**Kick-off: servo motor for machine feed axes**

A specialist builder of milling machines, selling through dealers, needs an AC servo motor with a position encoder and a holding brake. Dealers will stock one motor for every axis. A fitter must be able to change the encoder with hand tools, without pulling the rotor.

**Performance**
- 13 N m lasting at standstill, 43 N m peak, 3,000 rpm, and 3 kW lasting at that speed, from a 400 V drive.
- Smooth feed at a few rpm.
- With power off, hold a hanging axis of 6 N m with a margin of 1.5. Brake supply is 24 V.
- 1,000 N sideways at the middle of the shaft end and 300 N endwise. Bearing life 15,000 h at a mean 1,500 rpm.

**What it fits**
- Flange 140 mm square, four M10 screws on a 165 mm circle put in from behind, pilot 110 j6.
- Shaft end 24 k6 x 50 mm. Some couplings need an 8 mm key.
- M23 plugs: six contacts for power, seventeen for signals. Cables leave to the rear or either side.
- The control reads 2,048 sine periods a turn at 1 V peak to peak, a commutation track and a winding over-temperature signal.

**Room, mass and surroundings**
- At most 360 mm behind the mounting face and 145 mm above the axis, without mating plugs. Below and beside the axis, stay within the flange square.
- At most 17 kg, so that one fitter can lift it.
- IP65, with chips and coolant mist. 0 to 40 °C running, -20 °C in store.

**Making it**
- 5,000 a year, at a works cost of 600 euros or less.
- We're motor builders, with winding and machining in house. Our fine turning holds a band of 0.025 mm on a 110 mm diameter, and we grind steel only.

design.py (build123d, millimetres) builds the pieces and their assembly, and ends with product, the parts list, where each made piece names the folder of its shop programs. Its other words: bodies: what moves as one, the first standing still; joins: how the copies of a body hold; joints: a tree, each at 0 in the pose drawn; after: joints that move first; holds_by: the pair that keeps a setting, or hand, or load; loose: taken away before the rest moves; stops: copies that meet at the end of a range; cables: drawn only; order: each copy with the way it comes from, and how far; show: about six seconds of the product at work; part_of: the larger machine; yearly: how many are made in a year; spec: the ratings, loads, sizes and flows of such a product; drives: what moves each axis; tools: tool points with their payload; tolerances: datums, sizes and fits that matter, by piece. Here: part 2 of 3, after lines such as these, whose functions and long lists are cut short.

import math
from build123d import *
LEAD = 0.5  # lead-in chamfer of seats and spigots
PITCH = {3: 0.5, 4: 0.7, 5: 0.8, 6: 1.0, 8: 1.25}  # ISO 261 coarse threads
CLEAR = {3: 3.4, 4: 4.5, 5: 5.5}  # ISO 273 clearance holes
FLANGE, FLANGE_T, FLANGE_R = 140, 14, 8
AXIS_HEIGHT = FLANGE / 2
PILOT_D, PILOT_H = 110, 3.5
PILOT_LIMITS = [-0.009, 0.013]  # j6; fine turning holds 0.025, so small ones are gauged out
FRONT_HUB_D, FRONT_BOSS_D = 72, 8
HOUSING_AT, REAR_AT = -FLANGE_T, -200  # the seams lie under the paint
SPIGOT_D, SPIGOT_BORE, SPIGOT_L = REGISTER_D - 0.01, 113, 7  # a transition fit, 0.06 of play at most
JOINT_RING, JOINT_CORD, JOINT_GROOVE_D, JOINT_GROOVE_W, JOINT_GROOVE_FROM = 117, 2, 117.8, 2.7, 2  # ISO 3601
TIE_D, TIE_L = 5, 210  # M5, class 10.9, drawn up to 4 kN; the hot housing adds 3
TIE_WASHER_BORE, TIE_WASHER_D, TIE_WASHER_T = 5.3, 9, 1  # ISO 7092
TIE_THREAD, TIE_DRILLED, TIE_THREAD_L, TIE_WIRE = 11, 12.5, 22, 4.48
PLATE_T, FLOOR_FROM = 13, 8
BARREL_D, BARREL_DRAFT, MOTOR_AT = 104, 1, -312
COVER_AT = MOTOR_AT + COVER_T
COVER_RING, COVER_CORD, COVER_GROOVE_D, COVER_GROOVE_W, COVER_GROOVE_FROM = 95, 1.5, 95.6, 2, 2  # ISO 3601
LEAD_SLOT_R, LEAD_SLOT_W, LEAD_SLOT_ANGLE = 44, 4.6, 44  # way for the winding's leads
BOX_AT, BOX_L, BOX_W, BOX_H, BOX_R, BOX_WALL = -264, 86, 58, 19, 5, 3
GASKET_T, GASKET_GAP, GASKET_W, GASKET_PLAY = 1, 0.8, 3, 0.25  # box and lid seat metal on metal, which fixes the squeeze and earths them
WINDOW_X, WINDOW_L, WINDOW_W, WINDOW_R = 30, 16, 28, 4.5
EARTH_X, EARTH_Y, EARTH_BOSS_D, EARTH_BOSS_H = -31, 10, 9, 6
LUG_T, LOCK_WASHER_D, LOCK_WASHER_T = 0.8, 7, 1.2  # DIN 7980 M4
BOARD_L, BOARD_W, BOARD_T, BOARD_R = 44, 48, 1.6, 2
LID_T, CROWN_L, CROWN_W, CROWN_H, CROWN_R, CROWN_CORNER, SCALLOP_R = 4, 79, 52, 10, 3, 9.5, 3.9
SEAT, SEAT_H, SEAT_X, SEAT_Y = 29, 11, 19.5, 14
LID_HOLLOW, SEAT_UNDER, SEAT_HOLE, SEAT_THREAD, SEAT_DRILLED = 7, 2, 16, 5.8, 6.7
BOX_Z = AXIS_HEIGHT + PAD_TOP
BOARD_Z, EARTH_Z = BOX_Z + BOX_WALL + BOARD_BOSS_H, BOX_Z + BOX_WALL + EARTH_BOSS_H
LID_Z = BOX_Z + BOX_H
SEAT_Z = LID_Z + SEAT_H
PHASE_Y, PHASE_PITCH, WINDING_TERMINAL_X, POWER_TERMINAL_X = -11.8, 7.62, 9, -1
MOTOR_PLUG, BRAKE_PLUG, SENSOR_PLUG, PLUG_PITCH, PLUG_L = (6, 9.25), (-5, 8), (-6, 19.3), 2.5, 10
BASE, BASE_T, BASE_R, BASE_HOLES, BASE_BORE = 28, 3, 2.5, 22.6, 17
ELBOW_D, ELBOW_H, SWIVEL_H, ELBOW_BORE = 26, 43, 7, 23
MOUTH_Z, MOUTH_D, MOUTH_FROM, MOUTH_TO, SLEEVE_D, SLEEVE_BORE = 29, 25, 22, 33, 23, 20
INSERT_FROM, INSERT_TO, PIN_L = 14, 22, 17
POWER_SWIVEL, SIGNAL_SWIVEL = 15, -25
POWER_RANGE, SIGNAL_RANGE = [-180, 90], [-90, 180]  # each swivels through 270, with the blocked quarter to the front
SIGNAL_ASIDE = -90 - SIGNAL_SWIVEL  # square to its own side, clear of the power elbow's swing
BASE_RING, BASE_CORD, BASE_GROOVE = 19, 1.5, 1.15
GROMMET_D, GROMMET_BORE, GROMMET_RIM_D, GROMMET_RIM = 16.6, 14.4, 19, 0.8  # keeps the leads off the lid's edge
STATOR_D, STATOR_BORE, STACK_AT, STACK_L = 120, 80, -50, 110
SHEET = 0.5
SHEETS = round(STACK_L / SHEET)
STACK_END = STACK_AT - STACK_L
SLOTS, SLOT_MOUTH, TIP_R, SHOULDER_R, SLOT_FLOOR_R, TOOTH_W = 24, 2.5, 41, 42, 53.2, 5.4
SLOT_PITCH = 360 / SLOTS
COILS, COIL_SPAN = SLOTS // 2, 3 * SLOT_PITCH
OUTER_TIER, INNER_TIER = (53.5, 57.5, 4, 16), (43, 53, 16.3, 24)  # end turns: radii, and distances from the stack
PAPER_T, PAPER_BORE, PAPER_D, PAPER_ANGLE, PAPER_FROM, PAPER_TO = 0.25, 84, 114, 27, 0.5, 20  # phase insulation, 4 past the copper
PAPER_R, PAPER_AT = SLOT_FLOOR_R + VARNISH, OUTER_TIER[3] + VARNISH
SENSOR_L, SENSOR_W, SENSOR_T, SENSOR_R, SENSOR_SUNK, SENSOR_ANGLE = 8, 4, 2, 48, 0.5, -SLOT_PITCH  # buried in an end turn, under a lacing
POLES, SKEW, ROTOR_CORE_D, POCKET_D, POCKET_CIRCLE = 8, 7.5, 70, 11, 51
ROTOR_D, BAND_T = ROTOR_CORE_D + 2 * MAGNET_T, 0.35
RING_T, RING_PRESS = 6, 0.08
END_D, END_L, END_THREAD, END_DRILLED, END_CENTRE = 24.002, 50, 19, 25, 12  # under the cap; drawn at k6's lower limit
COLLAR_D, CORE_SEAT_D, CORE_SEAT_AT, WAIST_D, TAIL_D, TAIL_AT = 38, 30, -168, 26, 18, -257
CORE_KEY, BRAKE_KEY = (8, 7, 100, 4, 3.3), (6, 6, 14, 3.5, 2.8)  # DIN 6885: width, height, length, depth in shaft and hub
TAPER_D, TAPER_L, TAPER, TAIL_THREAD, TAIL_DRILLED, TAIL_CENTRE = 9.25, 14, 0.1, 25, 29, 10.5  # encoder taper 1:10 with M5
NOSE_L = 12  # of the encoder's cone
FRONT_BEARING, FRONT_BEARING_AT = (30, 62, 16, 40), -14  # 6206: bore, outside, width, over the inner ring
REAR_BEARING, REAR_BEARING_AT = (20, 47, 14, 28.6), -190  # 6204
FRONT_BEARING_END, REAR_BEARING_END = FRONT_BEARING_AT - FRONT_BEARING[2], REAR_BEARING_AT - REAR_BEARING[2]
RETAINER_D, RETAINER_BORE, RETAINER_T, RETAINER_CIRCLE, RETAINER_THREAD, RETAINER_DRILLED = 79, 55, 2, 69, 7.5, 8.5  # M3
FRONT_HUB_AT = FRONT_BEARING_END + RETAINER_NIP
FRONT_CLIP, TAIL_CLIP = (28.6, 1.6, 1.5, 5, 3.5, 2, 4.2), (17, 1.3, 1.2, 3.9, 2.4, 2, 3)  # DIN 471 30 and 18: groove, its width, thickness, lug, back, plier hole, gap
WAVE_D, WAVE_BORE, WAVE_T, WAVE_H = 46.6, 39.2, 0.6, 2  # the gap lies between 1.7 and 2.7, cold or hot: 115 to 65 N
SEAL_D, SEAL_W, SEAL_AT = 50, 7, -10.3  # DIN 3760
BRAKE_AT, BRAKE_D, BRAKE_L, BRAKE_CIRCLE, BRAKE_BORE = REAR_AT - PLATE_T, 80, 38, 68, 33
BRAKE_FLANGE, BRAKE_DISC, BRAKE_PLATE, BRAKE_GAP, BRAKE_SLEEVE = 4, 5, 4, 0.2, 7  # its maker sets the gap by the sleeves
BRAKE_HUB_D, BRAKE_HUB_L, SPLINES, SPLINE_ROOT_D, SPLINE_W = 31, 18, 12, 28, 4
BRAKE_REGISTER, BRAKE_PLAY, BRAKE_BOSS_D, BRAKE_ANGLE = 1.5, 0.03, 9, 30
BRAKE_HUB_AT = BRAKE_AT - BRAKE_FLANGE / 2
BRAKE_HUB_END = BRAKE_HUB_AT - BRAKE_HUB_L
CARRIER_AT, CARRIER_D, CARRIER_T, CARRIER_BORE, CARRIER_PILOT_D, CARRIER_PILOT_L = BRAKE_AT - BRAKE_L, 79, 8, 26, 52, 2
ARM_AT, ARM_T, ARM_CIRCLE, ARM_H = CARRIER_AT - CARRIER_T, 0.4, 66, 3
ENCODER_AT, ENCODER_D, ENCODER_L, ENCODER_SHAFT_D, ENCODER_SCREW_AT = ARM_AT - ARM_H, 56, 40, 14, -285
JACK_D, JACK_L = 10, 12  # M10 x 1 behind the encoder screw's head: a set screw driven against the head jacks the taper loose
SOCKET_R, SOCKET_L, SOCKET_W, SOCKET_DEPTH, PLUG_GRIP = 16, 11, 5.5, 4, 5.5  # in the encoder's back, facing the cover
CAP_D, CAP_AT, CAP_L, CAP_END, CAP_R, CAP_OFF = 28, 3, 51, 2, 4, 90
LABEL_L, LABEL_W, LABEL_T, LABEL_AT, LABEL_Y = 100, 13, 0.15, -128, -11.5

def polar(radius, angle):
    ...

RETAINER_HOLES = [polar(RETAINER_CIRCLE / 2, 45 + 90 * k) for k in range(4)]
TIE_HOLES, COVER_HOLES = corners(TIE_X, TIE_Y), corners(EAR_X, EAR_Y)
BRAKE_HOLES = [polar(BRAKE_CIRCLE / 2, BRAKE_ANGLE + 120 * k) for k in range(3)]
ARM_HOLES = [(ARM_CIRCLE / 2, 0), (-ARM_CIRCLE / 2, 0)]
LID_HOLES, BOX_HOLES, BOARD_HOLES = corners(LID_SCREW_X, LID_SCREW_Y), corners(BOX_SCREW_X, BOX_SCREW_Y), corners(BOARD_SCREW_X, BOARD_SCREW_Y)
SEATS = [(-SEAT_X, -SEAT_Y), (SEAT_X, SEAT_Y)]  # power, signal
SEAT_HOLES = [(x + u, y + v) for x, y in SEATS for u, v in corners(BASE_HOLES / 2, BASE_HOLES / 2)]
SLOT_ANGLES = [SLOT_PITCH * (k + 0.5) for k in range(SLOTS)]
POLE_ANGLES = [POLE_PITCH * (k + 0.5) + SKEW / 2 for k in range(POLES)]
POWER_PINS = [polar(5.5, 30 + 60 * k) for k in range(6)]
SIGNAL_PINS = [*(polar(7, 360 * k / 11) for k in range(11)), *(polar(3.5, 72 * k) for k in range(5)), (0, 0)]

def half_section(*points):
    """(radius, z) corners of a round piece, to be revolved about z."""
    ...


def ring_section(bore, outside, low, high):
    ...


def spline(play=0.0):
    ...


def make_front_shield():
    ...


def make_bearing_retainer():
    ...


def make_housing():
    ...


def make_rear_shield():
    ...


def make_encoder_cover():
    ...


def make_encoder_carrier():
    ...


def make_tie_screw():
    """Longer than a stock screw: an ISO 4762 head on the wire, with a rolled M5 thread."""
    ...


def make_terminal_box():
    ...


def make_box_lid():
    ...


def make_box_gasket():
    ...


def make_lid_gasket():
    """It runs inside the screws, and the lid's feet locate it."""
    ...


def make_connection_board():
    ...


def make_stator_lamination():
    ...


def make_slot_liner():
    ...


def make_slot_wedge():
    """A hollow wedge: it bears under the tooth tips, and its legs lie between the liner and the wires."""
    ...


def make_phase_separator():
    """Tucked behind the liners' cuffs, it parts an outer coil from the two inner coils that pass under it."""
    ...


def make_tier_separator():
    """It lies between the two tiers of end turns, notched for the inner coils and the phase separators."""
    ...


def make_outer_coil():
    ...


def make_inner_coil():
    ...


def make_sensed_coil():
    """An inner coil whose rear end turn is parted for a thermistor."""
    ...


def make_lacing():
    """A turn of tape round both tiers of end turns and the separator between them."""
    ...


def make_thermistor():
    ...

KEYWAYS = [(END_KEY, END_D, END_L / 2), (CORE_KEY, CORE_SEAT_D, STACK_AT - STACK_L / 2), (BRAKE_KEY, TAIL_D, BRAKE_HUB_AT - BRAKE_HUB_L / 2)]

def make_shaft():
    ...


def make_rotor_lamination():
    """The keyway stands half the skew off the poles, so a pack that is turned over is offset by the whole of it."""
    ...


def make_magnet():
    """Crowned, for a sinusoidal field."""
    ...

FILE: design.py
def make_balance_ring():
    """Its rim takes the balancing holes."""
    bore, r = (CORE_SEAT_D - RING_PRESS) / 2, ROTOR_D / 2
    with BuildPart() as ring:
        revolve(half_section((bore + LEAD, 0), (r, 0), (r, RING_T - LEAD), (r - LEAD, RING_T), (bore + LEAD, RING_T), (bore, RING_T - LEAD), (bore, LEAD)), Axis.Z)
    return ring.part


def make_rotor_band():
    with BuildPart() as band:
        revolve(ring_section(ROTOR_D + 0.04, ROTOR_D + 2 * BAND_T, -STACK_L / 2 - RING_T + 1, STACK_L / 2 + RING_T - 1), Axis.Z)
    return band.part


# ---------------------------------------------------------------- bought parts
def make_inner_ring(size):
    bore, _, width, middle = size
    with BuildPart() as ring:
        revolve(half_section((bore / 2, 0, 1), (middle / 2, 0), (middle / 2, width), (bore / 2, width, 1)), Axis.Z)
        with Locations((0, 0, width / 2)):  # the raceway
            Torus(middle / 2 + 2, width / 4 + 0.03, mode=Mode.SUBTRACT)
    return ring.part


def make_outer_ring(size):
    """With its balls and both seals."""
    _, outside, width, middle = size
    r, lip, land = outside / 2, middle / 2 + 0.05, outside / 2 - 4
    with BuildPart() as ring:
        revolve(half_section((lip, 0.5), (land, 0.5), (land, 0), (r, 0, 1), (r, width, 1), (land, width), (land, width - 0.5), (lip, width - 0.5)), Axis.Z)
        with Locations((0, 0, width / 2)):
            Torus(middle / 2 + 2, width / 4)
    return ring.part


def make_shaft_seal():
    r, h, w = FRONT_BEARING[0] / 2, (SEAL_D - FRONT_BEARING[0]) / 2, SEAL_W
    case = [(0.93, 0), (1, 0.1), (1, 0.9), (0.93, 1), (0.76, 1), (0.72, 0.95), (0.72, 0.28)]
    lip = [(0.3, 0.28), (0.25, 0.42), (0.3, 0.56), (0.41, 0.62), (0.41, 0.7), (0.3, 0.76), (0.36, 0.8), (0.36, 0.88), (0.3, 0.95), (0.23, 0.95), (0, 0.72), (0.205, 0.28), (0.22, 0)]
    with BuildPart() as seal:
        revolve(half_section(*[(r + a * h, b * w) for a, b in case], *[(r + a * w, b * w) for a, b in lip]), Axis.Z)
    return seal.part


def make_wave_washer():
    wave = (WAVE_H - WAVE_T) / 2
    rims = [Edge.make_spline([(*polar(d / 2, a), wave + polar(wave, 3 * a)[0]) for a in range(0, 360, 10)], periodic=True) for d in (WAVE_BORE, WAVE_D)]
    with BuildPart() as washer:
        extrude(Face.make_surface_from_curves(*rims), amount=WAVE_T, dir=(0, 0, 1))
    return washer.part


def make_shaft_circlip(size):
    groove, _, thickness, lug, back, hole, gap = size
    r, across = groove / 2, gap / 2 + hole
    down = math.sqrt((r + lug - hole) ** 2 - across**2)
    with BuildPart() as clip:
        with BuildSketch():
            with Locations((0, 0.2 * back)):
                Circle(r + 0.8 * back)
            Rectangle(gap + 4 * hole, r + lug, align=(Align.CENTER, Align.MAX))
            Circle(r + lug, mode=Mode.INTERSECT)
            Circle(r, mode=Mode.SUBTRACT)
            Rectangle(gap, r + 2 * lug, align=(Align.CENTER, Align.MAX), mode=Mode.SUBTRACT)
            with Locations((-across, -down), (across, -down)):
                Circle(hole / 2, mode=Mode.SUBTRACT)
        extrude(amount=thickness)
    return clip.part


def make_key(size):
    width, height, length, *_ = size
    with BuildPart() as key:
        with BuildSketch():
            SlotOverall(length, width)
        extrude(amount=height)
        chamfer(key.edges().group_by(Axis.Z)[0] + key.edges().group_by(Axis.Z)[-1], 0.3)
    return key.part


def make_o_ring(bore, cord):
    with BuildPart() as ring:
        Torus((bore + cord) / 2, cord / 2)
    return ring.part


def make_cap_screw(d, length):
    head, key = {3: (5.5, 2.5), 4: (7, 3), 5: (8.5, 4)}[d]
    with BuildPart() as screw:
        revolve(half_section((0, -length), (0.4 * d, -length), (d / 2, 0.1 * d - length), (d / 2, 0), (head / 2, 0), (head / 2, 0.9 * d), (head / 2 - 0.1 * d, d), (0, d)), Axis.Z)
        with BuildSketch(Plane.XY.offset(d)):
            RegularPolygon(key / 2, 6, major_radius=False)
        extrude(amount=-0.55 * d, mode=Mode.SUBTRACT)
    return screw.part


def make_pan_screw(length):
    with BuildPart() as screw:
        revolve(half_section((0, -length), (1.15, -length), (1.5, 0.35 - length), (1.5, 0), (2.8, 0), (2.8, 2.4, 1.3), (0, 2.4)), Axis.Z)
        with BuildSketch(Plane.XY.offset(2.4)):
            Rectangle(3, 0.7)
            Rectangle(0.7, 3)
        extrude(amount=-1.4, mode=Mode.SUBTRACT)
    return screw.part


def make_tie_washer():
    with BuildPart() as washer:
        revolve(ring_section(TIE_WASHER_BORE, TIE_WASHER_D, 0, TIE_WASHER_T), Axis.Z)
    return washer.part


def make_lock_washer():
    """Pressed flat."""
    with BuildPart() as washer:
        revolve(ring_section(LOCK_WASHER_D - 2 * LOCK_WASHER_T, LOCK_WASHER_D, 0, LOCK_WASHER_T), Axis.Z, 355)
    return washer.part


def make_brake_body():
    """Friction flange, three sleeves and the coil body with its springs."""
    coil = BRAKE_FLANGE + BRAKE_DISC + BRAKE_PLATE + BRAKE_GAP
    r, bore, pilot = BRAKE_D / 2, BRAKE_BORE / 2, CARRIER_PILOT_D / 2
    with BuildPart() as body:
        revolve(half_section((bore, 0), (r - LEAD, 0), (r, LEAD), (r, BRAKE_FLANGE), (bore, BRAKE_FLANGE)), Axis.Z)
        revolve(half_section((bore, coil), (r, coil), (r, BRAKE_L - 1), (r - 1, BRAKE_L), (pilot, BRAKE_L), (pilot, BRAKE_L - CARRIER_PILOT_L - LEAD), (bore, BRAKE_L - CARRIER_PILOT_L - LEAD)), Axis.Z)
        with BuildSketch(Plane.XY.offset(BRAKE_FLANGE)):
            with Locations(*BRAKE_HOLES):
                Circle(BRAKE_SLEEVE / 2)
        extrude(amount=coil - BRAKE_FLANGE)
        with Locations(*BRAKE_HOLES):
            Hole(CLEAR[4] / 2)
    return body.part


def make_brake_armature():
    with BuildPart() as armature:
        revolve(ring_section(BRAKE_BORE, BRAKE_D - 1, BRAKE_FLANGE + BRAKE_DISC, BRAKE_FLANGE + BRAKE_DISC + BRAKE_PLATE), Axis.Z)
        with Locations(*BRAKE_HOLES):
            Hole(BRAKE_SLEEVE / 2 + 0.1)
    return armature.part


def make_brake_disc():
    """It floats on the hub's spline, so the shaft's place takes nothing from the gap."""
    with BuildPart() as disc:
        with BuildSketch(Plane.XY.offset(BRAKE_FLANGE)):
            Circle((BRAKE_CIRCLE - BRAKE_SLEEVE) / 2 - 1)
            add(spline(BRAKE_PLAY), mode=Mode.SUBTRACT)
        extrude(amount=BRAKE_DISC)
    return disc.part


def make_brake_hub():
    bore, tip, root = TAIL_D / 2, BRAKE_HUB_D / 2 + 1, SPLINE_ROOT_D / 2 - LEAD
    with BuildPart() as hub:
        extrude(spline(), amount=BRAKE_HUB_L)
        revolve(half_section((bore + 0.3, 0), (tip, 0), (tip, BRAKE_HUB_L - 4), (root, BRAKE_HUB_L), (bore, BRAKE_HUB_L), (bore, 0.3)), Axis.Z, mode=Mode.INTERSECT)  # the taper finds the disc
        Box(BRAKE_KEY[0], bore + BRAKE_KEY[4], 2 * BRAKE_L, align=(Align.CENTER, Align.MIN, Align.CENTER), mode=Mode.SUBTRACT)
    return hub.part


def make_encoder_body():
    r, bore, deep = ENCODER_D / 2, ENCODER_SHAFT_D / 2 + 0.05, ENCODER_SCREW_AT - JACK_L - ENCODER_AT
    with BuildPart() as body:
        revolve(half_section((bore, 0), (r - 1, 0), (r - 1, -8), (r, -8), (r, -ENCODER_L, 2), (5.5, -ENCODER_L), (5.5, deep - 0.1), (bore, deep - 0.1)), Axis.Z)
        with BuildSketch(Plane.XY.offset(-ENCODER_L)):  # the keyed socket
            with Locations((0, SOCKET_R)):
                Trapezoid(SOCKET_L + 0.1, SOCKET_W + 0.1, 80, rotation=90)
        extrude(amount=SOCKET_DEPTH, mode=Mode.SUBTRACT)
    return body.part


def make_encoder_plug():
    """Its cable leaves from one end, so that it passes grommet and windows lengthwise."""
    with BuildPart() as plug:
        with BuildSketch(Plane.XY.offset(-PLUG_GRIP)):
            Trapezoid(SOCKET_L, SOCKET_W, 80, rotation=90)
        extrude(amount=PLUG_GRIP + SOCKET_DEPTH)
    return plug.part


def make_encoder_shaft():
    r, cone, nose, seat = ENCODER_SHAFT_D / 2, TAPER_D / 2, NOSE_L, ENCODER_SCREW_AT - TAIL_AT
    with BuildPart() as shaft:
        revolve(half_section((2.7, nose), (cone - TAPER * nose / 2, nose), (cone + TAPER, -2), (r, -2), (r, seat - JACK_L), (JACK_D / 2, seat - JACK_L), (JACK_D / 2, seat), (2.7, seat)), Axis.Z)
    return shaft.part


def make_torque_arm():
    with BuildPart() as arm:
        with BuildSketch():
            Circle(22)
            SlotCenterToCenter(ARM_CIRCLE, 9)
            Circle(14, mode=Mode.SUBTRACT)
            with Locations(*ARM_HOLES):
                Circle(CLEAR[3] / 2, mode=Mode.SUBTRACT)
        extrude(amount=-ARM_T)
        with BuildSketch():
            with Locations((0, 18), (0, -18)):
                Circle(3)
        extrude(amount=-ARM_H)
    return arm.part


def make_receptacle_base():
    with BuildPart() as base:
        with BuildSketch():
            RectangleRounded(BASE, BASE, BASE_R)
            Circle(BASE_BORE / 2, mode=Mode.SUBTRACT)
            with GridLocations(BASE_HOLES, BASE_HOLES, 2, 2):
                Circle(1.6, mode=Mode.SUBTRACT)
        extrude(amount=BASE_T)
        revolve(ring_section(BASE_RING - 0.5, BASE_RING + 2 * BASE_CORD + 0.5, 0, BASE_GROOVE), Axis.Z, mode=Mode.SUBTRACT)
        revolve(half_section((BASE_BORE / 2, BASE_T), (9.3, BASE_T), (9.3, 5), (9.6, 5), (9.3, 6.5), (BASE_BORE / 2, 6.5)), Axis.Z)  # the elbow turns on this bead
    return base.part


def mouth_plane(distance):
    return Plane((-distance, 0, MOUTH_Z), x_dir=(0, 1, 0), z_dir=(-1, 0, 0))


def make_elbow():
    r, bore = ELBOW_D / 2, ELBOW_BORE / 2
    with BuildPart() as elbow:
        revolve(half_section((0, BASE_T), (r, BASE_T, 0.5), (r, ELBOW_H, 1), (0, ELBOW_H)), Axis.Z)
        with BuildSketch(mouth_plane(0)):
            Circle(MOUTH_D / 2 - 0.8)
        extrude(amount=MOUTH_FROM)
        with BuildSketch(mouth_plane(MOUTH_FROM)):
            Circle(MOUTH_D / 2)
        extrude(amount=-6)
        revolve(half_section((0, BASE_T), (9.33, BASE_T), (9.33, 4.97), (9.65, 4.97), (9.65, SWIVEL_H), (bore, SWIVEL_H + 2), (bore, ELBOW_H - 1.5), (0, ELBOW_H - 1.5)), Axis.Z, mode=Mode.SUBTRACT)
        with BuildSketch(mouth_plane(0)):
            Circle(SLEEVE_BORE / 2)
        extrude(amount=MOUTH_FROM, mode=Mode.SUBTRACT)
    return elbow.part


def make_receptacle_sleeve():
    """M23 x 1."""
    r, length = SLEEVE_D / 2, MOUTH_TO - MOUTH_FROM
    crests = [point for k in range(2, length) for point in ((r - 0.5, k), (r, k + 0.5))]
    with BuildPart() as sleeve:
        revolve(half_section((SLEEVE_BORE / 2, 0), (r - 0.5, 0), *crests, (r - 0.5, length), (SLEEVE_BORE / 2, length)), Axis.Z)
    return sleeve.part


def make_insert(pins, pin_d):
    with BuildPart() as insert:
        with BuildSketch():
            Circle(SLEEVE_BORE / 2)
            with Locations(*pins):
                Circle(pin_d / 2, mode=Mode.SUBTRACT)
        extrude(amount=INSERT_TO - INSERT_FROM)
        with Locations((0, SLEEVE_BORE / 2 - 0.8, INSERT_TO - INSERT_FROM)):  # the key that the plug follows
            Box(2, 1.4, 9, align=(Align.CENTER, Align.CENTER, Align.MIN))
    return insert.part


def make_contact(d):
    with BuildPart() as contact:
        revolve(half_section((0, 0), (d / 2, 0), (d / 2, PIN_L, 0.4 * d), (0, PIN_L)), Axis.Z)
    return contact.part


def make_grommet():
    r, bore, rim, length = GROMMET_D / 2, GROMMET_BORE / 2, GROMMET_RIM_D / 2, SEAT_H - SEAT_UNDER - LEAD
    with BuildPart() as grommet:
        revolve(half_section((bore, -GROMMET_RIM, 0.7), (rim, -GROMMET_RIM), (rim, 0), (r, 0), (r, length - 1), (r - LEAD, length), (bore, length)), Axis.Z)
    return grommet.part


def make_earth_lug():
    with BuildPart() as lug:
        with BuildSketch():
            Circle(4.25)
            with Locations((3.8, 0)):
                Rectangle(7.6, 3.4)
            Circle(2.15, mode=Mode.SUBTRACT)
        extrude(amount=LUG_T)
        with BuildSketch(Plane.YZ.offset(7)):
            with Locations((0, 2)):
                Circle(2)
                Circle(1.35, mode=Mode.SUBTRACT)
        extrude(amount=5)
    return lug.part


def make_shipping_cap():
    r, bore = CAP_D / 2, END_D / 2 - 0.04
    with BuildPart() as cap:
        revolve(half_section((bore, 0), (r, 0, 0.8), (r, CAP_L, CAP_R), (4.5, CAP_L, 2), (2.5, CAP_L - 0.8, 2), (0, CAP_L - 0.8), (0, CAP_L - CAP_END - 0.5), (bore, CAP_L - CAP_END - 0.5, 1.4)), Axis.Z)
    return cap.part


def make_label():
    with BuildPart() as label:
        Box(LABEL_L, LABEL_W, LABEL_T, align=(Align.CENTER, Align.CENTER, Align.MIN))
    return label.part


# ---------------------------------------------------------------- places
def on_axis(station, turn=0, x=0, y=0, backward=False):
    """On the shaft's axis, or x across and y above it; a backward piece has its z toward the tail."""
    return Location(Plane.YZ) * Location((x, AXIS_HEIGHT + y, station), (0, 0, turn)) * Location((0, 0, 0), (0, 180 * backward, 0))


def on_box(z, x=0, y=0, turn=0):
    return Location((BOX_AT + x, y, z), (0, 0, turn))


def in_keyway(size, seat, station):
    return Location((station, 0, AXIS_HEIGHT + seat / 2 - size[3]))


STACK_MIDDLE, TURNS_END = STACK_AT - STACK_L / 2, STACK_END - INNER_TIER[3]
POWER, SIGNAL = on_box(SEAT_Z, *SEATS[0], POWER_SWIVEL), on_box(SEAT_Z, *SEATS[1], SIGNAL_SWIVEL)
OUTER_ANGLES, INNER_ANGLES = ([4 * SLOT_PITCH * (k + shift) for k in range(COILS // 2)] for shift in (0, 0.5))
SENSORS = 3  # the first three inner coils belong to U, V and W
SENSOR_ANGLES = [angle + SENSOR_ANGLE for angle in INNER_ANGLES[:SENSORS]]
STACK_ENDS = [on_axis(STACK_AT), on_axis(STACK_END, backward=True)]
LACING_ANGLES = [2 * SLOT_PITCH * k + SLOT_PITCH for k in range(COILS)]

if __name__ == "__main__":
    stator_lamination, rotor_lamination, magnet = make_stator_lamination(), make_rotor_lamination(), make_magnet()
    liner, wedge, outer_coil, inner_coil, lacing = make_slot_liner(), make_slot_wedge(), make_outer_coil(), make_inner_coil(), make_lacing()
    sensed_coil, thermistor, phase_separator, tier_separator = make_sensed_coil(), make_thermistor(), make_phase_separator(), make_tier_separator()
    balance_ring, joint_ring, base_ring = make_balance_ring(), make_o_ring(JOINT_RING, JOINT_CORD), make_o_ring(BASE_RING, BASE_CORD)
    base, elbow, sleeve, power_contact, signal_contact = make_receptacle_base(), make_elbow(), make_receptacle_sleeve(), make_contact(2), make_contact(1)
    tie_screw, brake_screw, m4x12, m3x8, m3x6 = make_tie_screw(), make_cap_screw(4, 55), make_cap_screw(4, 12), make_cap_screw(3, 8), make_pan_screw(6)
    assembly = Compound(children=[
        on_axis(HOUSING_AT) * make_housing(),  # Housing-1
        on_axis(0) * make_front_shield(),  # Front shield-1
        on_axis(REAR_AT) * make_rear_shield(),  # Rear shield-1
        on_axis(COVER_AT) * make_encoder_cover(),  # Encoder cover-1
        on_axis(HOUSING_AT - JOINT_GROOVE_FROM - JOINT_GROOVE_W / 2) * joint_ring,  # Joint ring-1
        on_axis(REAR_AT + JOINT_GROOVE_FROM + JOINT_GROOVE_W / 2) * joint_ring,  # Joint ring-2
        on_axis(COVER_AT + COVER_GROOVE_FROM + COVER_GROOVE_W / 2) * make_o_ring(COVER_RING, COVER_CORD),  # Cover ring-1
        *[on_axis(REAR_AT - PLATE_T, 0, x, y, True) * make_tie_washer() for x, y in TIE_HOLES],  # Tie washer
        *[on_axis(REAR_AT - PLATE_T - TIE_WASHER_T, 0, x, y, True) * tie_screw for x, y in TIE_HOLES],  # Tie screw
        *[on_axis(MOTOR_AT, 0, x, y, True) * m4x12 for x, y in COVER_HOLES],  # Cover screw, thread lock
        *[on_axis(STACK_AT - SHEET * (k + 1)) * stator_lamination for k in range(SHEETS)],  # Stator lamination
        *[on_axis(STACK_MIDDLE, angle) * liner for angle in SLOT_ANGLES],  # Slot liner
        *[on_axis(STACK_MIDDLE, angle) * wedge for angle in SLOT_ANGLES],  # Slot wedge
        *[on_axis(STACK_MIDDLE, angle) * outer_coil for angle in OUTER_ANGLES],  # Outer stator coil
        *[end * Location((0, 0, (PAPER_FROM + PAPER_TO) / 2), (0, 0, angle)) * phase_separator for end in STACK_ENDS for angle in OUTER_ANGLES],  # Phase separator
        *[end * Location((0, 0, PAPER_AT)) * tier_separator for end in STACK_ENDS],  # Tier separator
        *[on_axis(STACK_MIDDLE, angle) * sensed_coil for angle in INNER_ANGLES[:SENSORS]],  # Sensed stator coil
        *[on_axis(STACK_MIDDLE, angle) * inner_coil for angle in INNER_ANGLES[SENSORS:]],  # Inner stator coil
        *[on_axis(station, angle, backward=back) * lacing for station, back in ((STACK_AT, False), (STACK_END, True)) for angle in LACING_ANGLES],  # Lacing
        *[on_axis(TURNS_END + SENSOR_SUNK, angle, *polar(SENSOR_R, angle)) * thermistor for angle in SENSOR_ANGLES],  # Thermistor
        on_axis(0) * make_shaft(),  # Shaft-1
        in_keyway(*KEYWAYS[1]) * make_key(CORE_KEY),  # Core key-1
        *[on_axis(STACK_AT - SHEET * (k + 1)) * rotor_lamination for k in range(SHEETS // 2)],  # Rotor lamination
        *[on_axis(STACK_MIDDLE - SHEET * k, backward=True) * rotor_lamination for k in range(SHEETS // 2)],  # Rotor lamination
        *[on_axis(STACK_MIDDLE, angle) * magnet for angle in POLE_ANGLES],  # Rotor magnet
        *[on_axis(STACK_END, angle - SKEW) * magnet for angle in POLE_ANGLES],  # Rotor magnet
        on_axis(STACK_AT) * balance_ring,  # Balance ring-1
        on_axis(STACK_END, backward=True) * balance_ring,  # Balance ring-2
        on_axis(STACK_MIDDLE) * make_rotor_band(),  # Rotor band-1
        on_axis(FRONT_BEARING_END) * make_inner_ring(FRONT_BEARING),  # Front bearing inner ring-1
        on_axis(FRONT_BEARING_END) * make_outer_ring(FRONT_BEARING),  # Front bearing outer ring-1
        on_axis(REAR_BEARING_END) * make_inner_ring(REAR_BEARING),  # Rear bearing inner ring-1
        on_axis(REAR_BEARING_END) * make_outer_ring(REAR_BEARING),  # Rear bearing outer ring-1
        on_axis(FRONT_BEARING_END, backward=True) * make_bearing_retainer(),  # Bearing retainer-1
        *[on_axis(FRONT_BEARING_END - RETAINER_T, 0, x, y, True) * m3x8 for x, y in RETAINER_HOLES],  # Retainer screw, thread lock
        on_axis(FRONT_BEARING_AT) * make_shaft_circlip(FRONT_CLIP),  # Front circlip-1
        on_axis(REAR_BEARING_END - WAVE_H) * make_wave_washer(),  # Wave spring washer-1
        on_axis(SEAL_AT) * make_shaft_seal(),  # Shaft seal-1
        in_keyway(*KEYWAYS[2]) * make_key(BRAKE_KEY),  # Brake key-1
        on_axis(BRAKE_HUB_AT, backward=True) * make_brake_hub(),  # Brake hub-1
        on_axis(BRAKE_AT, backward=True) * make_brake_body(),  # Brake body-1
        on_axis(BRAKE_AT, backward=True) * make_brake_armature(),  # Brake armature-1
        on_axis(BRAKE_AT, backward=True) * make_brake_disc(),  # Brake disc-1
        on_axis(BRAKE_HUB_END - TAIL_CLIP[2]) * make_shaft_circlip(TAIL_CLIP),  # Brake circlip-1
        on_axis(CARRIER_AT) * make_encoder_carrier(),  # Encoder carrier-1
        *[on_axis(ARM_AT, 0, x, y, True) * brake_screw for x, y in BRAKE_HOLES],  # Brake screw, thread lock
        on_axis(ARM_AT) * make_torque_arm(),  # Encoder torque arm-1
        on_axis(ENCODER_AT) * make_encoder_body(),  # Encoder body-1
        on_axis(TAIL_AT) * make_encoder_shaft(),  # Encoder shaft-1
        on_axis(ENCODER_AT - ENCODER_L, y=SOCKET_R) * make_encoder_plug(),  # Encoder plug-1
        on_axis(ENCODER_SCREW_AT, backward=True) * make_cap_screw(5, 50),  # Encoder screw, thread lock-1
        *[on_axis(ARM_AT - ARM_T, 0, x, y, True) * m3x6 for x, y in ARM_HOLES],  # Torque arm screw, thread lock
        on_box(BOX_Z + (GASKET_GAP - GASKET_T) / 2) * make_box_gasket(),  # Box gasket-1
        on_box(BOX_Z) * make_terminal_box(),  # Terminal box-1
        *[on_box(BOX_Z + BOX_WALL, x, y) * m4x12 for x, y in BOX_HOLES],  # Box screw, thread lock
        on_box(BOARD_Z) * make_connection_board(),  # Connection board-1
        *[on_box(BOARD_Z + BOARD_T, x, y) * m3x6 for x, y in BOARD_HOLES],  # Board screw, thread lock
        on_box(EARTH_Z, EARTH_X, EARTH_Y, -90) * make_earth_lug(),  # Earth lug-1
        on_box(EARTH_Z + LUG_T, EARTH_X, EARTH_Y) * make_lock_washer(),  # Earth lock washer-1
        on_box(EARTH_Z + LUG_T + LOCK_WASHER_T, EARTH_X, EARTH_Y) * make_cap_screw(4, 8),  # Earth screw-1
        on_box(LID_Z + (GASKET_GAP - GASKET_T) / 2) * make_lid_gasket(),  # Lid gasket-1
        on_box(LID_Z) * make_box_lid(),  # Box lid-1
        *[on_box(LID_Z + LID_T, x, y) * m4x12 for x, y in LID_HOLES],  # Lid screw, thread lock
        *[on_box(LID_Z + SEAT_UNDER, x, y) * make_grommet() for x, y in SEATS],  # Lead grommet
        *[on_box(SEAT_Z + BASE_GROOVE / 2, x, y) * base_ring for x, y in SEATS],  # Receptacle ring
        on_box(SEAT_Z, *SEATS[0]) * base,  # Power flange-1
        on_box(SEAT_Z, *SEATS[1]) * base,  # Signal flange-1
        *[on_box(SEAT_Z + BASE_T, x, y) * m3x8 for x, y in SEAT_HOLES],  # Receptacle screw, thread lock
        POWER * elbow,  # Power elbow-1
        POWER * mouth_plane(MOUTH_FROM).location * sleeve,  # Power sleeve-1
        POWER * mouth_plane(INSERT_FROM).location * make_insert(POWER_PINS, 2),  # Power insert-1
        *[POWER * mouth_plane(INSERT_FROM).location * Location(pin) * power_contact for pin in POWER_PINS],  # Power contact
        SIGNAL * elbow,  # Signal elbow-1
        SIGNAL * mouth_plane(MOUTH_FROM).location * sleeve,  # Signal sleeve-1
        SIGNAL * mouth_plane(INSERT_FROM).location * make_insert(SIGNAL_PINS, 1),  # Signal insert-1
        *[SIGNAL * mouth_plane(INSERT_FROM).location * Location(pin) * signal_contact for pin in SIGNAL_PINS],  # Signal contact
        on_axis(CAP_AT) * make_shipping_cap(),  # Shipping cap-1
        Location((LABEL_AT, LABEL_Y, FLANGE)) * make_label(),  # Label-1
    ])


def copies(name, count, first=1):
    return [f"{name}-{k}" for k in range(first, first + count)]


def made(folder, material, finish, **more):
    return {"folder": folder, "material": material, "finish": finish, **more}


def bought(name, material, finish, **more):
    return {"bought": name, "material": material, "finish": finish, **more}


def fit(d, z, size, **more):
    return {"at": [d / 2, 0, z], "size": size, **more}


def level(radius, z, within):
    return {"at": [radius, 0, z], "place": within}


def keyway_fit(size, seat, station):
    """N9, to DIN 6885."""
    width, _, length, depth, _ = size
    return {"at": [0, (seat - depth) / 2, station + (length - width) / 2], "d": width, "size": [-0.036 if width > 6 else -0.03, 0]}


def put(names, way=None, travel=None, **more):
    return {"put": [names] if isinstance(names, str) else names, **({"from": way, "travel": travel} if way else {}), **more}


FRONT, REAR, ABOVE, BELOW = [1, 0, 0], [-1, 0, 0], [0, 0, 1], [0, 0, -1]


def round_axis(station, radius, angle):
    y, z = polar(radius, angle)
    return [station, y, AXIS_HEIGHT + z]


def tangent(angle, way=1):
    return [0, *polar(way, angle + 90)]


def in_box(x, y, above_board):
    return [BOX_AT + x, y, BOARD_Z + BOARD_T + above_board]


def passing(point, way, body="frame"):
    return [body, list(point), list(way)]


def cable(d, finish, *stops):
    return {"d": d, "finish": finish, "through": [passing(*stop) for stop in stops]}


def rear_to_window(angle, rise_at):
    """Through the slot in the rear shield, over the brake and up through the window."""
    _, y, z = round_axis(0, LEAD_SLOT_R, angle)
    return [((REAR_AT - FLOOR_FROM + 2, y, z), REAR), ((rise_at + 9, y, z), REAR), ((rise_at, y, z + 9), ABOVE)]


def up_to_contact(body, pin, bend=9):
    """Up through lid and elbow, and round into the back of a contact."""
    (across, down), elbow = pin, ELBOWS[body]
    mouth = (elbow * Location((-1, 0, 0))).position - elbow.position
    spots = [(-0.8 * down, 0.8 * across, SEAT_UNDER - SEAT_H + 2), (-0.8 * down, 0.8 * across, MOUTH_Z - down - bend), (-INSERT_FROM, across, MOUTH_Z - down)]
    return [((elbow * Location(spot)).position, way, on) for spot, way, on in zip(spots, (ABOVE, ABOVE, mouth), ("frame", body, body))]


def leave_coil(angle):
    """From an outer coil's back, round the edge of the tier separator."""
    return [(round_axis(STACK_END - back, OUTER_TIER[1] + 1, angle), REAR) for back in (OUTER_TIER[3] - 4, OUTER_TIER[3] + 2)]


def coil_link(angle, way):
    """From an outer coil to the inner coil of the same phase, two poles on."""
    return cable(*SLEEVED, *leave_coil(angle),
                 *((round_axis(TURNS_END - back, radius, angle + way * on), tangent(angle + way * on, way)) for back, radius, on in ((3, 54, 14), (4, 52, 45), (1, 50, 82))))


def star_link(angle, way):
    return cable(*SLEEVED, *leave_coil(angle), *((round_axis(TURNS_END - 2, 56, angle + way * on), tangent(angle + way * on, way)) for on in (14, 46)),
                 *((point, FRONT) for point, _ in reversed(leave_coil(angle + way * 60))))


def along_turns(*angles):
    """Over the rear end turns, from a thermistor on."""
    way = math.copysign(1, angles[-1] - angles[0])
    return [(round_axis(TURNS_END - (0.9 if k else 0), SENSOR_R - (2.5 if k else 0), angle), tangent(angle, way)) for k, angle in enumerate(angles)]


def in_plug(plug, pin, way):
    """Where a lead lies in its header, and where it leaves the plug; way is the side that the mouth faces."""
    return [in_box(plug[0] + way * reach, plug[1] + PLUG_PITCH * pin, 2.5) for reach in (PLUG_L / 2, PLUG_L + 7)]


SLEEVED = (2.2, "#d9c9a0 plastic")  # winding wire in a glass sleeve, 4 kV, class F; the joints are crimped and sleeved too
RISE_AT, ELBOWS = BOX_AT + WINDOW_X + 2, {"power elbow": POWER, "signal elbow": SIGNAL}
PHASES = [("black plastic", 52.5, 90, 1, 5), ("brown plastic", 90, 97, 0, 1), ("grey plastic", 127.5, 104, -1, 2)]  # colour, coil, place in the slot, terminal, contact
STATOR_STACK, ROTOR_STACK, MAGNETS = copies("Stator lamination", SHEETS), copies("Rotor lamination", SHEETS), copies("Rotor magnet", 2 * POLES)

LINERS, WEDGES, LACINGS = copies("Slot liner", SLOTS), copies("Slot wedge", SLOTS), copies("Lacing", 2 * COILS)
OUTER_COILS, INNER_COILS = copies("Outer stator coil", COILS // 2), [*copies("Sensed stator coil", SENSORS), *copies("Inner stator coil", COILS // 2 - SENSORS)]
PHASE_SEPARATORS, THERMISTORS = copies("Phase separator", COILS), copies("Thermistor", SENSORS)
RECEPTACLE_SCREWS, LID_SCREWS = copies("Receptacle screw, thread lock", 8), copies("Lid screw, thread lock", 4)
POWER_ELBOW = ["Power elbow-1", "Power sleeve-1", "Power insert-1", *copies("Power contact", len(POWER_PINS))]
SIGNAL_ELBOW = ["Signal elbow-1", "Signal sleeve-1", "Signal insert-1", *copies("Signal contact", len(SIGNAL_PINS))]
WIRE = "enamelled copper winding wire 2 x 0.9 mm, class F, 23 turns"
BRAKE = "spring-applied holding brake 11 N m, 24 V 18 W, bore 18, 80 x 38"
ENCODER = "optical rotary encoder 56 mm, 5 V, 2048 lines, 1 Vpp with commutation track, taper shaft 1:10 with M10 x 1 jacking thread"
POWER_RECEPTACLE = "M23 swivel elbow receptacle, 6 contacts, 630 V 30 A, IP67"
SIGNAL_RECEPTACLE = "M23 swivel elbow receptacle, 17 contacts, 125 V 7 A, IP67"

product = {
    "name": "AC servo motor with holding brake, 13 N m, 3000 rpm",
    "yearly": 5000,
    "pieces": {
        "Housing": made("housing", "aluminium 6063-T6", "black paint", inside="aluminium"),
        "Front shield": made("front_shield", "aluminium A380", "aluminium",  # bare in front, black on its edges and back
                             threads=[{"male": False, "d": TIE_D, "pitch": PITCH[TIE_D], "from": [x, y, HOUSING_AT], "to": [x, y, HOUSING_AT + TIE_THREAD]} for x, y in TIE_HOLES]),
        "Bearing retainer": made("bearing_retainer", "structural steel S355", "zinc steel"),
        "Rear shield": made("rear_shield", "aluminium A356", "black paint"),  # in temper T6, which the foundry gives it
        "Encoder cover": made("encoder_cover", "aluminium A380", "black paint"),
        "Encoder carrier": made("encoder_carrier", "aluminium 6061-T6", "aluminium"),
        "Terminal box": made("terminal_box", "aluminium A380", "black paint"),
        "Box lid": made("box_lid", "aluminium A380", "black paint"),
        "Box gasket": made("box_gasket", "rubber NBR", "black rubber"),
        "Lid gasket": made("lid_gasket", "rubber NBR", "black rubber"),
        "Connection board": made("connection_board", "FR4", "green plastic"),
        "Stator lamination": made("stator_lamination", "electrical steel M400-50A", "steel"),
        # Liners, wedges and separators are NMN: polyester film faced on both sides with aramid paper, class F (155 C)
        "Slot liner": made("slot_liner", "PET", "white plastic"),
        "Slot wedge": made("slot_wedge", "PET", "white plastic", flexible=True),
        "Phase separator": made("phase_separator", "PET", "white plastic"),
        "Tier separator": made("tier_separator", "PET", "white plastic"),
        "Shaft": made("shaft", "steel C45", "steel"),
        "Rotor lamination": made("rotor_lamination", "electrical steel M400-50A", "steel"),
        "Balance ring": made("balance_ring", "aluminium 6061-T6", "aluminium"),
        "Tie screw": made("tie_screw", "bolt steel 23MnB4", "blackened steel", threads=[{"male": True, "d": TIE_D, "pitch": PITCH[TIE_D], "from": [0, 0, TIE_THREAD_L - TIE_L], "to": [0, 0, -TIE_L]}]),
        # Coils, lacing and band are bought as wire and tape on reels, and wound in place
        "Outer stator coil": bought(WIRE + ", outer tier", "copper", "copper", grams=94),
        "Inner stator coil": bought(WIRE + ", inner tier", "copper", "copper", grams=98),
        "Sensed stator coil": bought(WIRE + ", inner tier", "copper", "copper", grams=98),
        "Lacing": bought("polyester lacing tape 2 mm, class F", "polyester cloth", "white cloth", grams=0.05),
        "Thermistor": bought("PTC thermistor 130 C, sleeved, one bead of a DIN 44082 triple", "silicone", "yellow plastic", grams=0.5),
        "Rotor magnet": bought("neodymium arc magnet N38SH, crowned, 26 x 4 x 55", "neodymium", "nickel", grams=34),
        "Rotor band": bought("glass banding tape with epoxy, class F, four layers", "glass fibre tape", "#8a8f5a plastic", grams=18),
        "Front bearing inner ring": bought("ball bearing 6206-2RS, 30 x 62 x 16", "bearing steel", "steel", grams=60),
        "Front bearing outer ring": bought("ball bearing 6206-2RS, 30 x 62 x 16", "bearing steel", "steel", grams=140),
        "Rear bearing inner ring": {"bought": "BEARING 6204"},
        "Rear bearing outer ring": {"bought": "BEARING 6204"},
        "Front circlip": bought("shaft circlip DIN 471 30 x 1.5, groove 28.6 x 1.6", "spring steel", "blackened spring steel", grams=3.2),
        "Brake circlip": bought("shaft circlip DIN 471 18 x 1.2, groove 17 x 1.3", "spring steel", "blackened spring steel", grams=1.1),
        "Wave spring washer": bought("wave spring washer for bearing 6204, 46.6 x 39.2 x 0.6, 3.9 high when free, 90 N at 2.2", "spring steel", "bright steel", grams=2.3, flexible=True),
        "Shaft seal": bought("rotary shaft seal 30 x 50 x 7, type A, FKM", "rubber FKM", "#2a1712 rubber", grams=18),
        "Core key": bought("parallel key DIN6885 A 8 x 7 x 100, steel C45", "steel C45", "bright steel", grams=43),
        "Brake key": bought("parallel key DIN6885 A 6 x 6 x 14, steel C45", "steel C45", "bright steel", grams=3.6),
        "Joint ring": {"bought": f"ORING {JOINT_RING}x{JOINT_CORD}"},
        "Cover ring": {"bought": f"ORING {COVER_RING}x{COVER_CORD}"},
        "Receptacle ring": {"bought": f"ORING {BASE_RING}x{BASE_CORD}"},
        "Brake body": bought(BRAKE, "mild steel S235", "zinc steel", grams=740),
        "Brake armature": bought(BRAKE, "mild steel S235", "nitrided grey steel", grams=125),
        "Brake disc": bought(BRAKE, "steel disc with linings", "black linings", grams=45),
        "Brake hub": bought("splined hub of the holding brake, bore 18 H7, keyway 6 JS9", "steel C45", "blackened steel", grams=55),
        "Encoder body": bought(ENCODER, "aluminium", "aluminium", grams=200),
        "Encoder shaft": bought(ENCODER, "stainless steel", "steel", grams=37),
        "Encoder torque arm": bought(ENCODER, "stainless spring steel", "bright steel", grams=5),
        "Encoder plug": bought("keyed encoder cable plug, 14 contacts", "PA6", "black plastic", grams=2),
        "Power flange": bought(POWER_RECEPTACLE, "zinc", "black paint", grams=11),
        "Power elbow": bought(POWER_RECEPTACLE, "zinc", "black paint", grams=47),
        "Power sleeve": bought(POWER_RECEPTACLE, "brass", "#6f6d48 metal", grams=8),
        "Power insert": bought(POWER_RECEPTACLE, "PA6", "orange plastic", grams=3),
        "Power contact": bought(POWER_RECEPTACLE, "brass", "gold", grams=0.5),
        "Signal flange": bought(SIGNAL_RECEPTACLE, "zinc", "black paint", grams=11),
        "Signal elbow": bought(SIGNAL_RECEPTACLE, "zinc", "black paint", grams=47),
        "Signal sleeve": bought(SIGNAL_RECEPTACLE, "brass", "nickel", grams=8),
        "Signal insert": bought(SIGNAL_RECEPTACLE, "PA6", "blue plastic", grams=3),
        "Signal contact": bought(SIGNAL_RECEPTACLE, "brass", "gold", grams=0.1),
        "Lead grommet": bought("push-in sleeve grommet for a 16 mm hole", "rubber NBR", "black rubber", grams=0.6),
        "Earth lug": bought("crimp ring terminal M4, bare, 1.5-2.5 mm2", "copper, tinned", "tin", grams=0.7),
        "Earth lock washer": bought("spring lock washer M4, DIN 7980, square section, 4.1 x 7 x 1.2", "zinc steel", "zinc steel", grams=0.19),
        "Tie washer": bought("small washer ISO 7092 5, 300 HV, 5.3 x 9 x 1", "steel C45", "blackened steel", grams=0.3),
        "Cover screw, thread lock": {"bought": "ISO4762 M4x12", "finish": "blackened steel"},
        "Box screw, thread lock": {"bought": "ISO4762 M4x12", "finish": "blackened steel"},
        "Lid screw, thread lock": {"bought": "ISO4762 M4x12", "finish": "blackened steel"},
        "Brake screw, thread lock": {"bought": "ISO4762 M4x55"},
        "Encoder screw, thread lock": {"bought": "ISO4762 M5x50"},
        "Earth screw": {"bought": "ISO4762 M4x8"},
        "Receptacle screw, thread lock": {"bought": "ISO4762 M3x8", "finish": "blackened steel"},
        "Retainer screw, thread lock": {"bought": "ISO4762 M3x8", "finish": "blackened steel"},
        "Board screw, thread lock": {"bought": "ISO7045 M3x6"},
        "Torque arm screw, thread lock": {"bought": "ISO7045 M3x6"},
        "Shipping cap": bought("dip-moulded shaft cap 24 x 50", "soft PVC", "#a80f16 plastic", grams=10),
        "Label": bought("self-adhesive label tape 13 mm", "PET", "white plastic", grams=0.2),
    },
    "bodies": {
        "frame": ["Housing-1"],
        "rotor": ["Shaft-1", "Core key-1", *ROTOR_STACK, *MAGNETS, "Balance ring-1", "Balance ring-2", "Rotor band-1", "Front bearing inner ring-1", "Rear bearing inner ring-1",
                  "Front circlip-1", "Brake key-1", "Brake hub-1", "Brake disc-1", "Brake circlip-1", "Encoder shaft-1", "Encoder screw, thread lock-1"],
        "cap": ["Shipping cap-1"],
        "armature": ["Brake armature-1"],
        "power elbow": POWER_ELBOW,
        "signal elbow": SIGNAL_ELBOW,
    },
    "joins": [
        *([a, b, "glue"] for stack in (STATOR_STACK, ROTOR_STACK) for a, b in zip(stack, stack[1:])),  # bonding varnish, baked under load
        *([lamination, "Housing-1", "press"] for lamination in STATOR_STACK),  # shrunk in, with the housing at 170 C
        *([liner, STATOR_STACK[SHEETS // 2], "glue"] for liner in LINERS),  # the winding is dipped and baked, and the varnish bonds it all along the stack
        *([wedge, liner, "glue"] for wedge, liner in zip(WEDGES, LINERS)),
        *([separator, OUTER_COILS[k if k < COILS // 2 else (COILS // 4 - k) % (COILS // 2)], "glue"] for k, separator in enumerate(PHASE_SEPARATORS)),
        *([separator, INNER_COILS[-1], "glue"] for separator in copies("Tier separator", 2)),
        *([coil, LINERS[(4 * k + 1) % SLOTS], "glue"] for k, coil in enumerate(OUTER_COILS)),
        *([coil, LINERS[4 * k], "glue"] for k, coil in enumerate(INNER_COILS)),
        *([lacing, INNER_COILS[(k + k // COILS * COILS // 2) % COILS // 2], "tie"] for k, lacing in enumerate(LACINGS)),
        *([thermistor, coil, "glue"] for thermistor, coil in zip(THERMISTORS, INNER_COILS)),
        *([magnet, ROTOR_STACK[SHEETS // 4 + k // POLES * SHEETS // 2], "glue"] for k, magnet in enumerate(MAGNETS)),  # each is glued along its whole pack
        *([ROTOR_STACK[k], "Shaft-1", "glue"] for k in (SHEETS // 4, 3 * SHEETS // 4)),  # retaining compound all along the seat takes up the key's play
        ["Balance ring-1", ROTOR_STACK[0], "glue"], ["Balance ring-2", ROTOR_STACK[-1], "glue"],
        *([ring, "Shaft-1", "press"] for ring in ("Balance ring-1", "Balance ring-2", "Front bearing inner ring-1", "Rear bearing inner ring-1")),
        *(["Rotor band-1", ring, "glue"] for ring in copies("Balance ring", 2)),  # its resin bonds it to the magnets too
        ["Shaft seal-1", "Front shield-1", "press"],
        ["Front circlip-1", "Shaft-1", "snap"], ["Brake circlip-1", "Shaft-1", "snap"],
        ["Encoder plug-1", "Encoder body-1", "press"],  # its contacts grip, and a latch that isn't drawn keeps it
        *([grommet, "Box lid-1", "press"] for grommet in copies("Lead grommet", 2)),
        ["Label-1", "Housing-1", "glue"],
    ],
    "joints": [
        {"name": "shaft", "type": "hinge", "on": "frame", "moves": "rotor", "at": [0, 0, AXIS_HEIGHT], "axis": FRONT, "after": {"brake release": BRAKE_GAP}},
        {"name": "brake release", "type": "slide", "on": "frame", "moves": "armature", "at": [BRAKE_AT - BRAKE_FLANGE - BRAKE_DISC, 0, AXIS_HEIGHT], "axis": REAR,
         "range": [0, BRAKE_GAP], "holds_by": ["Brake armature-1", "Brake body-1"]},
        {"name": "cap", "type": "slide", "on": "rotor", "moves": "cap", "at": [CAP_AT, 0, AXIS_HEIGHT], "axis": FRONT, "range": [0, CAP_OFF], "loose": True},
        # Each elbow's friction ring and end stops lie inside it
        {"name": "power swivel", "type": "hinge", "on": "frame", "moves": "power elbow", "at": list(POWER.position), "axis": ABOVE, "range": POWER_RANGE, "holds_by": ["Power elbow-1", "Power flange-1"],
         "after": {"signal swivel": SIGNAL_ASIDE}},
        {"name": "signal swivel", "type": "hinge", "on": "frame", "moves": "signal elbow", "at": list(SIGNAL.position), "axis": ABOVE, "range": SIGNAL_RANGE, "holds_by": ["Signal elbow-1", "Signal flange-1"]},
    ],
    "stops": [{"joint": "brake release", "at": 0, "between": ["Brake armature-1", "Brake disc-1"]},
              {"joint": "brake release", "at": BRAKE_GAP, "between": ["Brake armature-1", "Brake body-1"]}],
    # 13 N m lasts at standstill and low speed; at 3000 rpm about 9.5 N m lasts, which is 3 kW
    "drives": [{"joint": "shaft", "by": ["Inner stator coil-1", "Rotor magnet-1"], "rated": 13, "peak": 43, "speed": 18000, "brake": True}],
    "tools": [{"on": "Shaft-1", "at": [END_L / 2, 0, AXIS_HEIGHT], "payload_kg": 5}],  # a coupling or belt pulley; an estimate
    # Supply rails, all from the drive in the cabinet, which has their fuses, and whose stop circuit cuts the phases and the brake current:
    #   U, V, W: 280 V at 3000 rpm, 8.5 A lasting, 28 A peak; power receptacle, 1.5 mm2, terminals J2 and J1, star winding
    #   earth: power receptacle, 1.5 mm2, lug on its own screw in the box
    #   brake: 24 V, 0.75 A; power receptacle, three-way plug J4, suppressor D1, plug J3, brake coil
    #   encoder: 5 V, 0.12 A, with its sine, cosine, reference and commutation pairs; signal receptacle, screened cable, keyed plug
    #   thermistors, one in each phase, in series: the drive's sensor input, 1 mA; signal receptacle, two-way plug J5, plug J3, end turns
    # The leads to the receptacles are 80 longer than drawn, so that the elbows swivel and the lid can be laid aside
    # The encoder's cable is made up with the signal receptacle at one end and the plug at the other
    # It is drawn to one contact; its cores fan out to their own
    "cables": [
        *(cable(2.6, colour, (round_axis(TURNS_END, 48, coil), REAR), *rear_to_window(slot, RISE_AT),
                (in_box(WINDING_TERMINAL_X + 14, PHASE_Y + 0.8 * PHASE_PITCH * pole, 4), REAR), (in_box(WINDING_TERMINAL_X + 2, PHASE_Y + PHASE_PITCH * pole, 4), REAR))
          for colour, coil, slot, pole, _ in PHASES),
        *(cable(2.6, colour, (in_box(POWER_TERMINAL_X - 2, PHASE_Y + PHASE_PITCH * pole, 4), REAR), *up_to_contact("power elbow", POWER_PINS[pin])) for colour, _, _, pole, pin in PHASES),
        *(coil_link(angle, way) for angle in (120, 180, 240) for way in (-1, 1)),
        *(coil_link(angle, -1) for angle in (300, 0, 60)),
        star_link(300, 1), star_link(60, -1),
        cable(2.6, "#9bb82a plastic", ((BOX_AT + EARTH_X, EARTH_Y - 8, EARTH_Z + 2), [0, -1, 0]),
              ((BOX_AT + EARTH_X, EARTH_Y - 12.5, EARTH_Z + 2), [0, -1, 0]), *up_to_contact("power elbow", POWER_PINS[0])),
        *(cable(1.4, colour, (round_axis(RISE_AT - 4, BRAKE_D / 2, 86 - 2.5 * k), ABOVE), (in_box(WINDOW_X - 1, 3 + 2 * k, -3), ABOVE),
                *((point, REAR) for point in reversed(in_plug(MOTOR_PLUG, k - 1.5, 1)))) for k, colour in enumerate(("blue plastic", "red plastic"))),
        *(cable(1.4, colour, *((point, REAR) for point in in_plug(BRAKE_PLUG, k - 1, -1)), (in_box(-SEAT_X - 7 - 2 * k, 0, 6), [0, -1, 0]),
                *up_to_contact("power elbow", POWER_PINS[3 + k])) for k, colour in enumerate(("blue plastic", "red plastic"))),
        *(cable(1.1, "white plastic", *along_turns(a + 3, a + 20, b - 20), (round_axis(TURNS_END, SENSOR_R, b - 3), tangent(b))) for a, b in zip(SENSOR_ANGLES, SENSOR_ANGLES[1:])),
        *(cable(1.1, "white plastic", *along_turns(*run), *rear_to_window(83 - 2 * k, RISE_AT), *((point, REAR) for point in reversed(in_plug(MOTOR_PLUG, k + 0.5, 1))))
          for k, run in enumerate([(SENSOR_ANGLES[-1] - 2, 118, 100), (SENSOR_ANGLES[0] + 2, 40, 64)])),
        *(cable(1.1, "white plastic", *((point, FRONT) for point in in_plug(SENSOR_PLUG, k - 0.5, 1)), *up_to_contact("signal elbow", SIGNAL_PINS[12 + k])) for k in range(2)),
        cable(4, "grey plastic", *((round_axis(ENCODER_AT - ENCODER_L - 3, radius, 90), ABOVE) for radius in (SOCKET_R + SOCKET_L / 2 - 1, ENCODER_D / 2 + 2)),
              (round_axis(ENCODER_AT - ENCODER_L + 10, 43.2, 90), FRONT), (round_axis(ARM_AT - 2, 43.2, 77), FRONT), (round_axis(RISE_AT - 13, 43.2, 77), FRONT),
              (in_box(WINDOW_X + 2, 9.7, -8), ABOVE), *up_to_contact("signal elbow", SIGNAL_PINS[-1], 14)),
    ],
    "order": [
        put("Housing-1"),
        {"group": "stator", "steps": [
            put(STATOR_STACK[0]), *(put(lamination, REAR, 2) for lamination in STATOR_STACK[1:]),
            # The inserting machine draws each tier of coils into the slots, and pushes their wedges in with them
            put(LINERS, REAR, STACK_L + 10), put([wedge for k, wedge in enumerate(WEDGES) if k % 4 in (1, 2)], REAR, STACK_L + 10), put(OUTER_COILS, in_place="wound"),
            put(PHASE_SEPARATORS[:COILS // 2], FRONT, 25), put(PHASE_SEPARATORS[COILS // 2:], REAR, 25), put("Tier separator-1", FRONT, 10), put("Tier separator-2", REAR, 10),
            put([wedge for k, wedge in enumerate(WEDGES) if k % 4 in (0, 3)], REAR, STACK_L + 30), put(INNER_COILS, in_place="wound"),
            put(THERMISTORS, REAR, 5), put(LACINGS, in_place="tied")]},
        put("@stator", REAR, 190),
        {"group": "rotor", "steps": [
            put("Shaft-1"), put("Balance ring-1", REAR, 220), put("Core key-1", ABOVE, 10),
            *(put(lamination, REAR, 215) for lamination in ROTOR_STACK),
            *(put(magnet, [0, *polar(1, POLE_ANGLES[k % POLES] - SKEW * (k // POLES))], 5) for k, magnet in enumerate(MAGNETS)),
            put("Balance ring-2", REAR, 110), put("Rotor band-1", in_place="wound"),
            {"group": "front end", "steps": [
                put("Front shield-1"), put(["Front bearing outer ring-1", "Front bearing inner ring-1"], REAR, 30), put("Bearing retainer-1", REAR, 10),
                put(copies("Retainer screw, thread lock", 4), REAR, 15), put("Joint ring-1", REAR, 30)]},
            put("@front end", FRONT, 95), put("Front circlip-1", FRONT, 70), put("Shaft seal-1", FRONT, 70),
            put(["Rear bearing inner ring-1", "Rear bearing outer ring-1"], REAR, 75),
            put("Brake key-1", ABOVE, 10), put("Brake hub-1", REAR, 45), put("Brake circlip-1", REAR, 30)]},
        put("@rotor", FRONT, 260),
        {"group": "rear end", "steps": [put("Rear shield-1"), put("Joint ring-2", FRONT, 20), put("Wave spring washer-1", FRONT, 25)]},
        put("@rear end", REAR, 80), put(copies("Tie washer", 4), REAR, 110), put(copies("Tie screw", 4), REAR, TIE_L + 10),
        put(["Brake body-1", "Brake armature-1", "Brake disc-1"], REAR, 100), put("Encoder carrier-1", REAR, 65), put(copies("Brake screw, thread lock", 3), REAR, 110),
        put(["Encoder body-1", "Encoder shaft-1", "Encoder torque arm-1"], REAR, 70), put("Encoder screw, thread lock-1", REAR, 80), put(copies("Torque arm screw, thread lock", 2), REAR, 60),
        put("Box gasket-1", ABOVE, 20), put("Terminal box-1", ABOVE, 20), put(copies("Box screw, thread lock", 4), ABOVE, 30),
        put("Connection board-1", ABOVE, 20), put(copies("Board screw, thread lock", 3, 2), ABOVE, 20), put("Lid gasket-1", ABOVE, 5),
        # Each receptacle goes on whole and wired, its plugs and lug led through the grommet; its mouth is swivelled aside for the key
        {"group": "lid", "steps": [
            put("Box lid-1"), put(copies("Lead grommet", 2), BELOW, 15), put(copies("Receptacle ring", 2), ABOVE, 5),
            put(["Power flange-1", *POWER_ELBOW], ABOVE, 10), put(["Signal flange-1", *SIGNAL_ELBOW], ABOVE, 10),
            put([RECEPTACLE_SCREWS[k] for k in (0, 3, 4, 6, 7)], ABOVE, ELBOW_H + 10),
            put(RECEPTACLE_SCREWS[1:3], path=[[0, 0, 9], [-30, 0, 0]]), put(RECEPTACLE_SCREWS[5], path=[[0, 0, 9], [0, 20, 0]])]},
        # With the lid beside the box, its leads are connected, and the encoder's plug is led down through the window to the open rear
        # Plugs J4 and J5 go in first: the earth screw and the board's last screw stand in front of their headers
        put("Board screw, thread lock-1", ABOVE, 20), put("Earth lug-1", ABOVE, 15), put("Earth lock washer-1", ABOVE, 15), put("Earth screw-1", ABOVE, 20), put("Encoder plug-1", REAR, 20),
        put("@lid", ABOVE, 15), put([LID_SCREWS[k] for k in (0, 1, 3)], ABOVE, ELBOW_H + 25), put(LID_SCREWS[2], path=[[0, 0, 13], [0, -20, 0]]),
        {"group": "cover", "steps": [put("Encoder cover-1"), put("Cover ring-1", FRONT, 10)]},
        put("@cover", REAR, 15), put(copies("Cover screw, thread lock", 4), REAR, 20),
        put("Label-1", ABOVE, 5), put("Shipping cap-1", FRONT, 55),
    ],
    "show": [
        {"move": {"cap": CAP_OFF}, "seconds": 0.7}, {"move": {"brake release": BRAKE_GAP}, "seconds": 0.2}, {"move": {"shaft": 720}, "seconds": 2}, {"move": {"shaft": 180}, "seconds": 1.5},
        {"move": {"shaft": 90}, "seconds": 0.5}, {"move": {"shaft": 0}, "seconds": 0.5}, {"move": {"brake release": 0}, "seconds": 0.2}, {"move": {"cap": 0}, "seconds": 0.7},
    ],
    "part_of": "feed axis of a machine tool",
    # The lengths below hold the wave washer's gap within 0.25, and the encoder's torque arm within 0.5 at the worst (0.2 as a rule), which it allows
    "tolerances": {
        "Front shield": {"general": "ISO 2768-mK", "datums": [[0, FLANGE / 2 - 5, 0], [PILOT_D / 2, 0, PILOT_H / 2]], "features": [
            fit(PILOT_D, PILOT_H / 2, PILOT_LIMITS), fit(FRONT_BEARING[1], FRONT_BEARING_AT - 8, "H7", position=0.04, ra=0.8),  # the pilot is fine-turned, and gauged on every piece
            fit(SEAL_D, SEAL_AT + 3, "H8"), fit(SPIGOT_D, HOUSING_AT - 1, "js6", position=0.04), fit(JOINT_GROOVE_D, HOUSING_AT - JOINT_GROOVE_FROM - 1, "h9"),
            level(FLANGE / 2 - 2, HOUSING_AT, 0.03), level(FRONT_BEARING[1] / 2 - 3, FRONT_BEARING_AT, 0.02), level(FRONT_HUB_D / 2 - 2, FRONT_HUB_AT, 0.02)]},
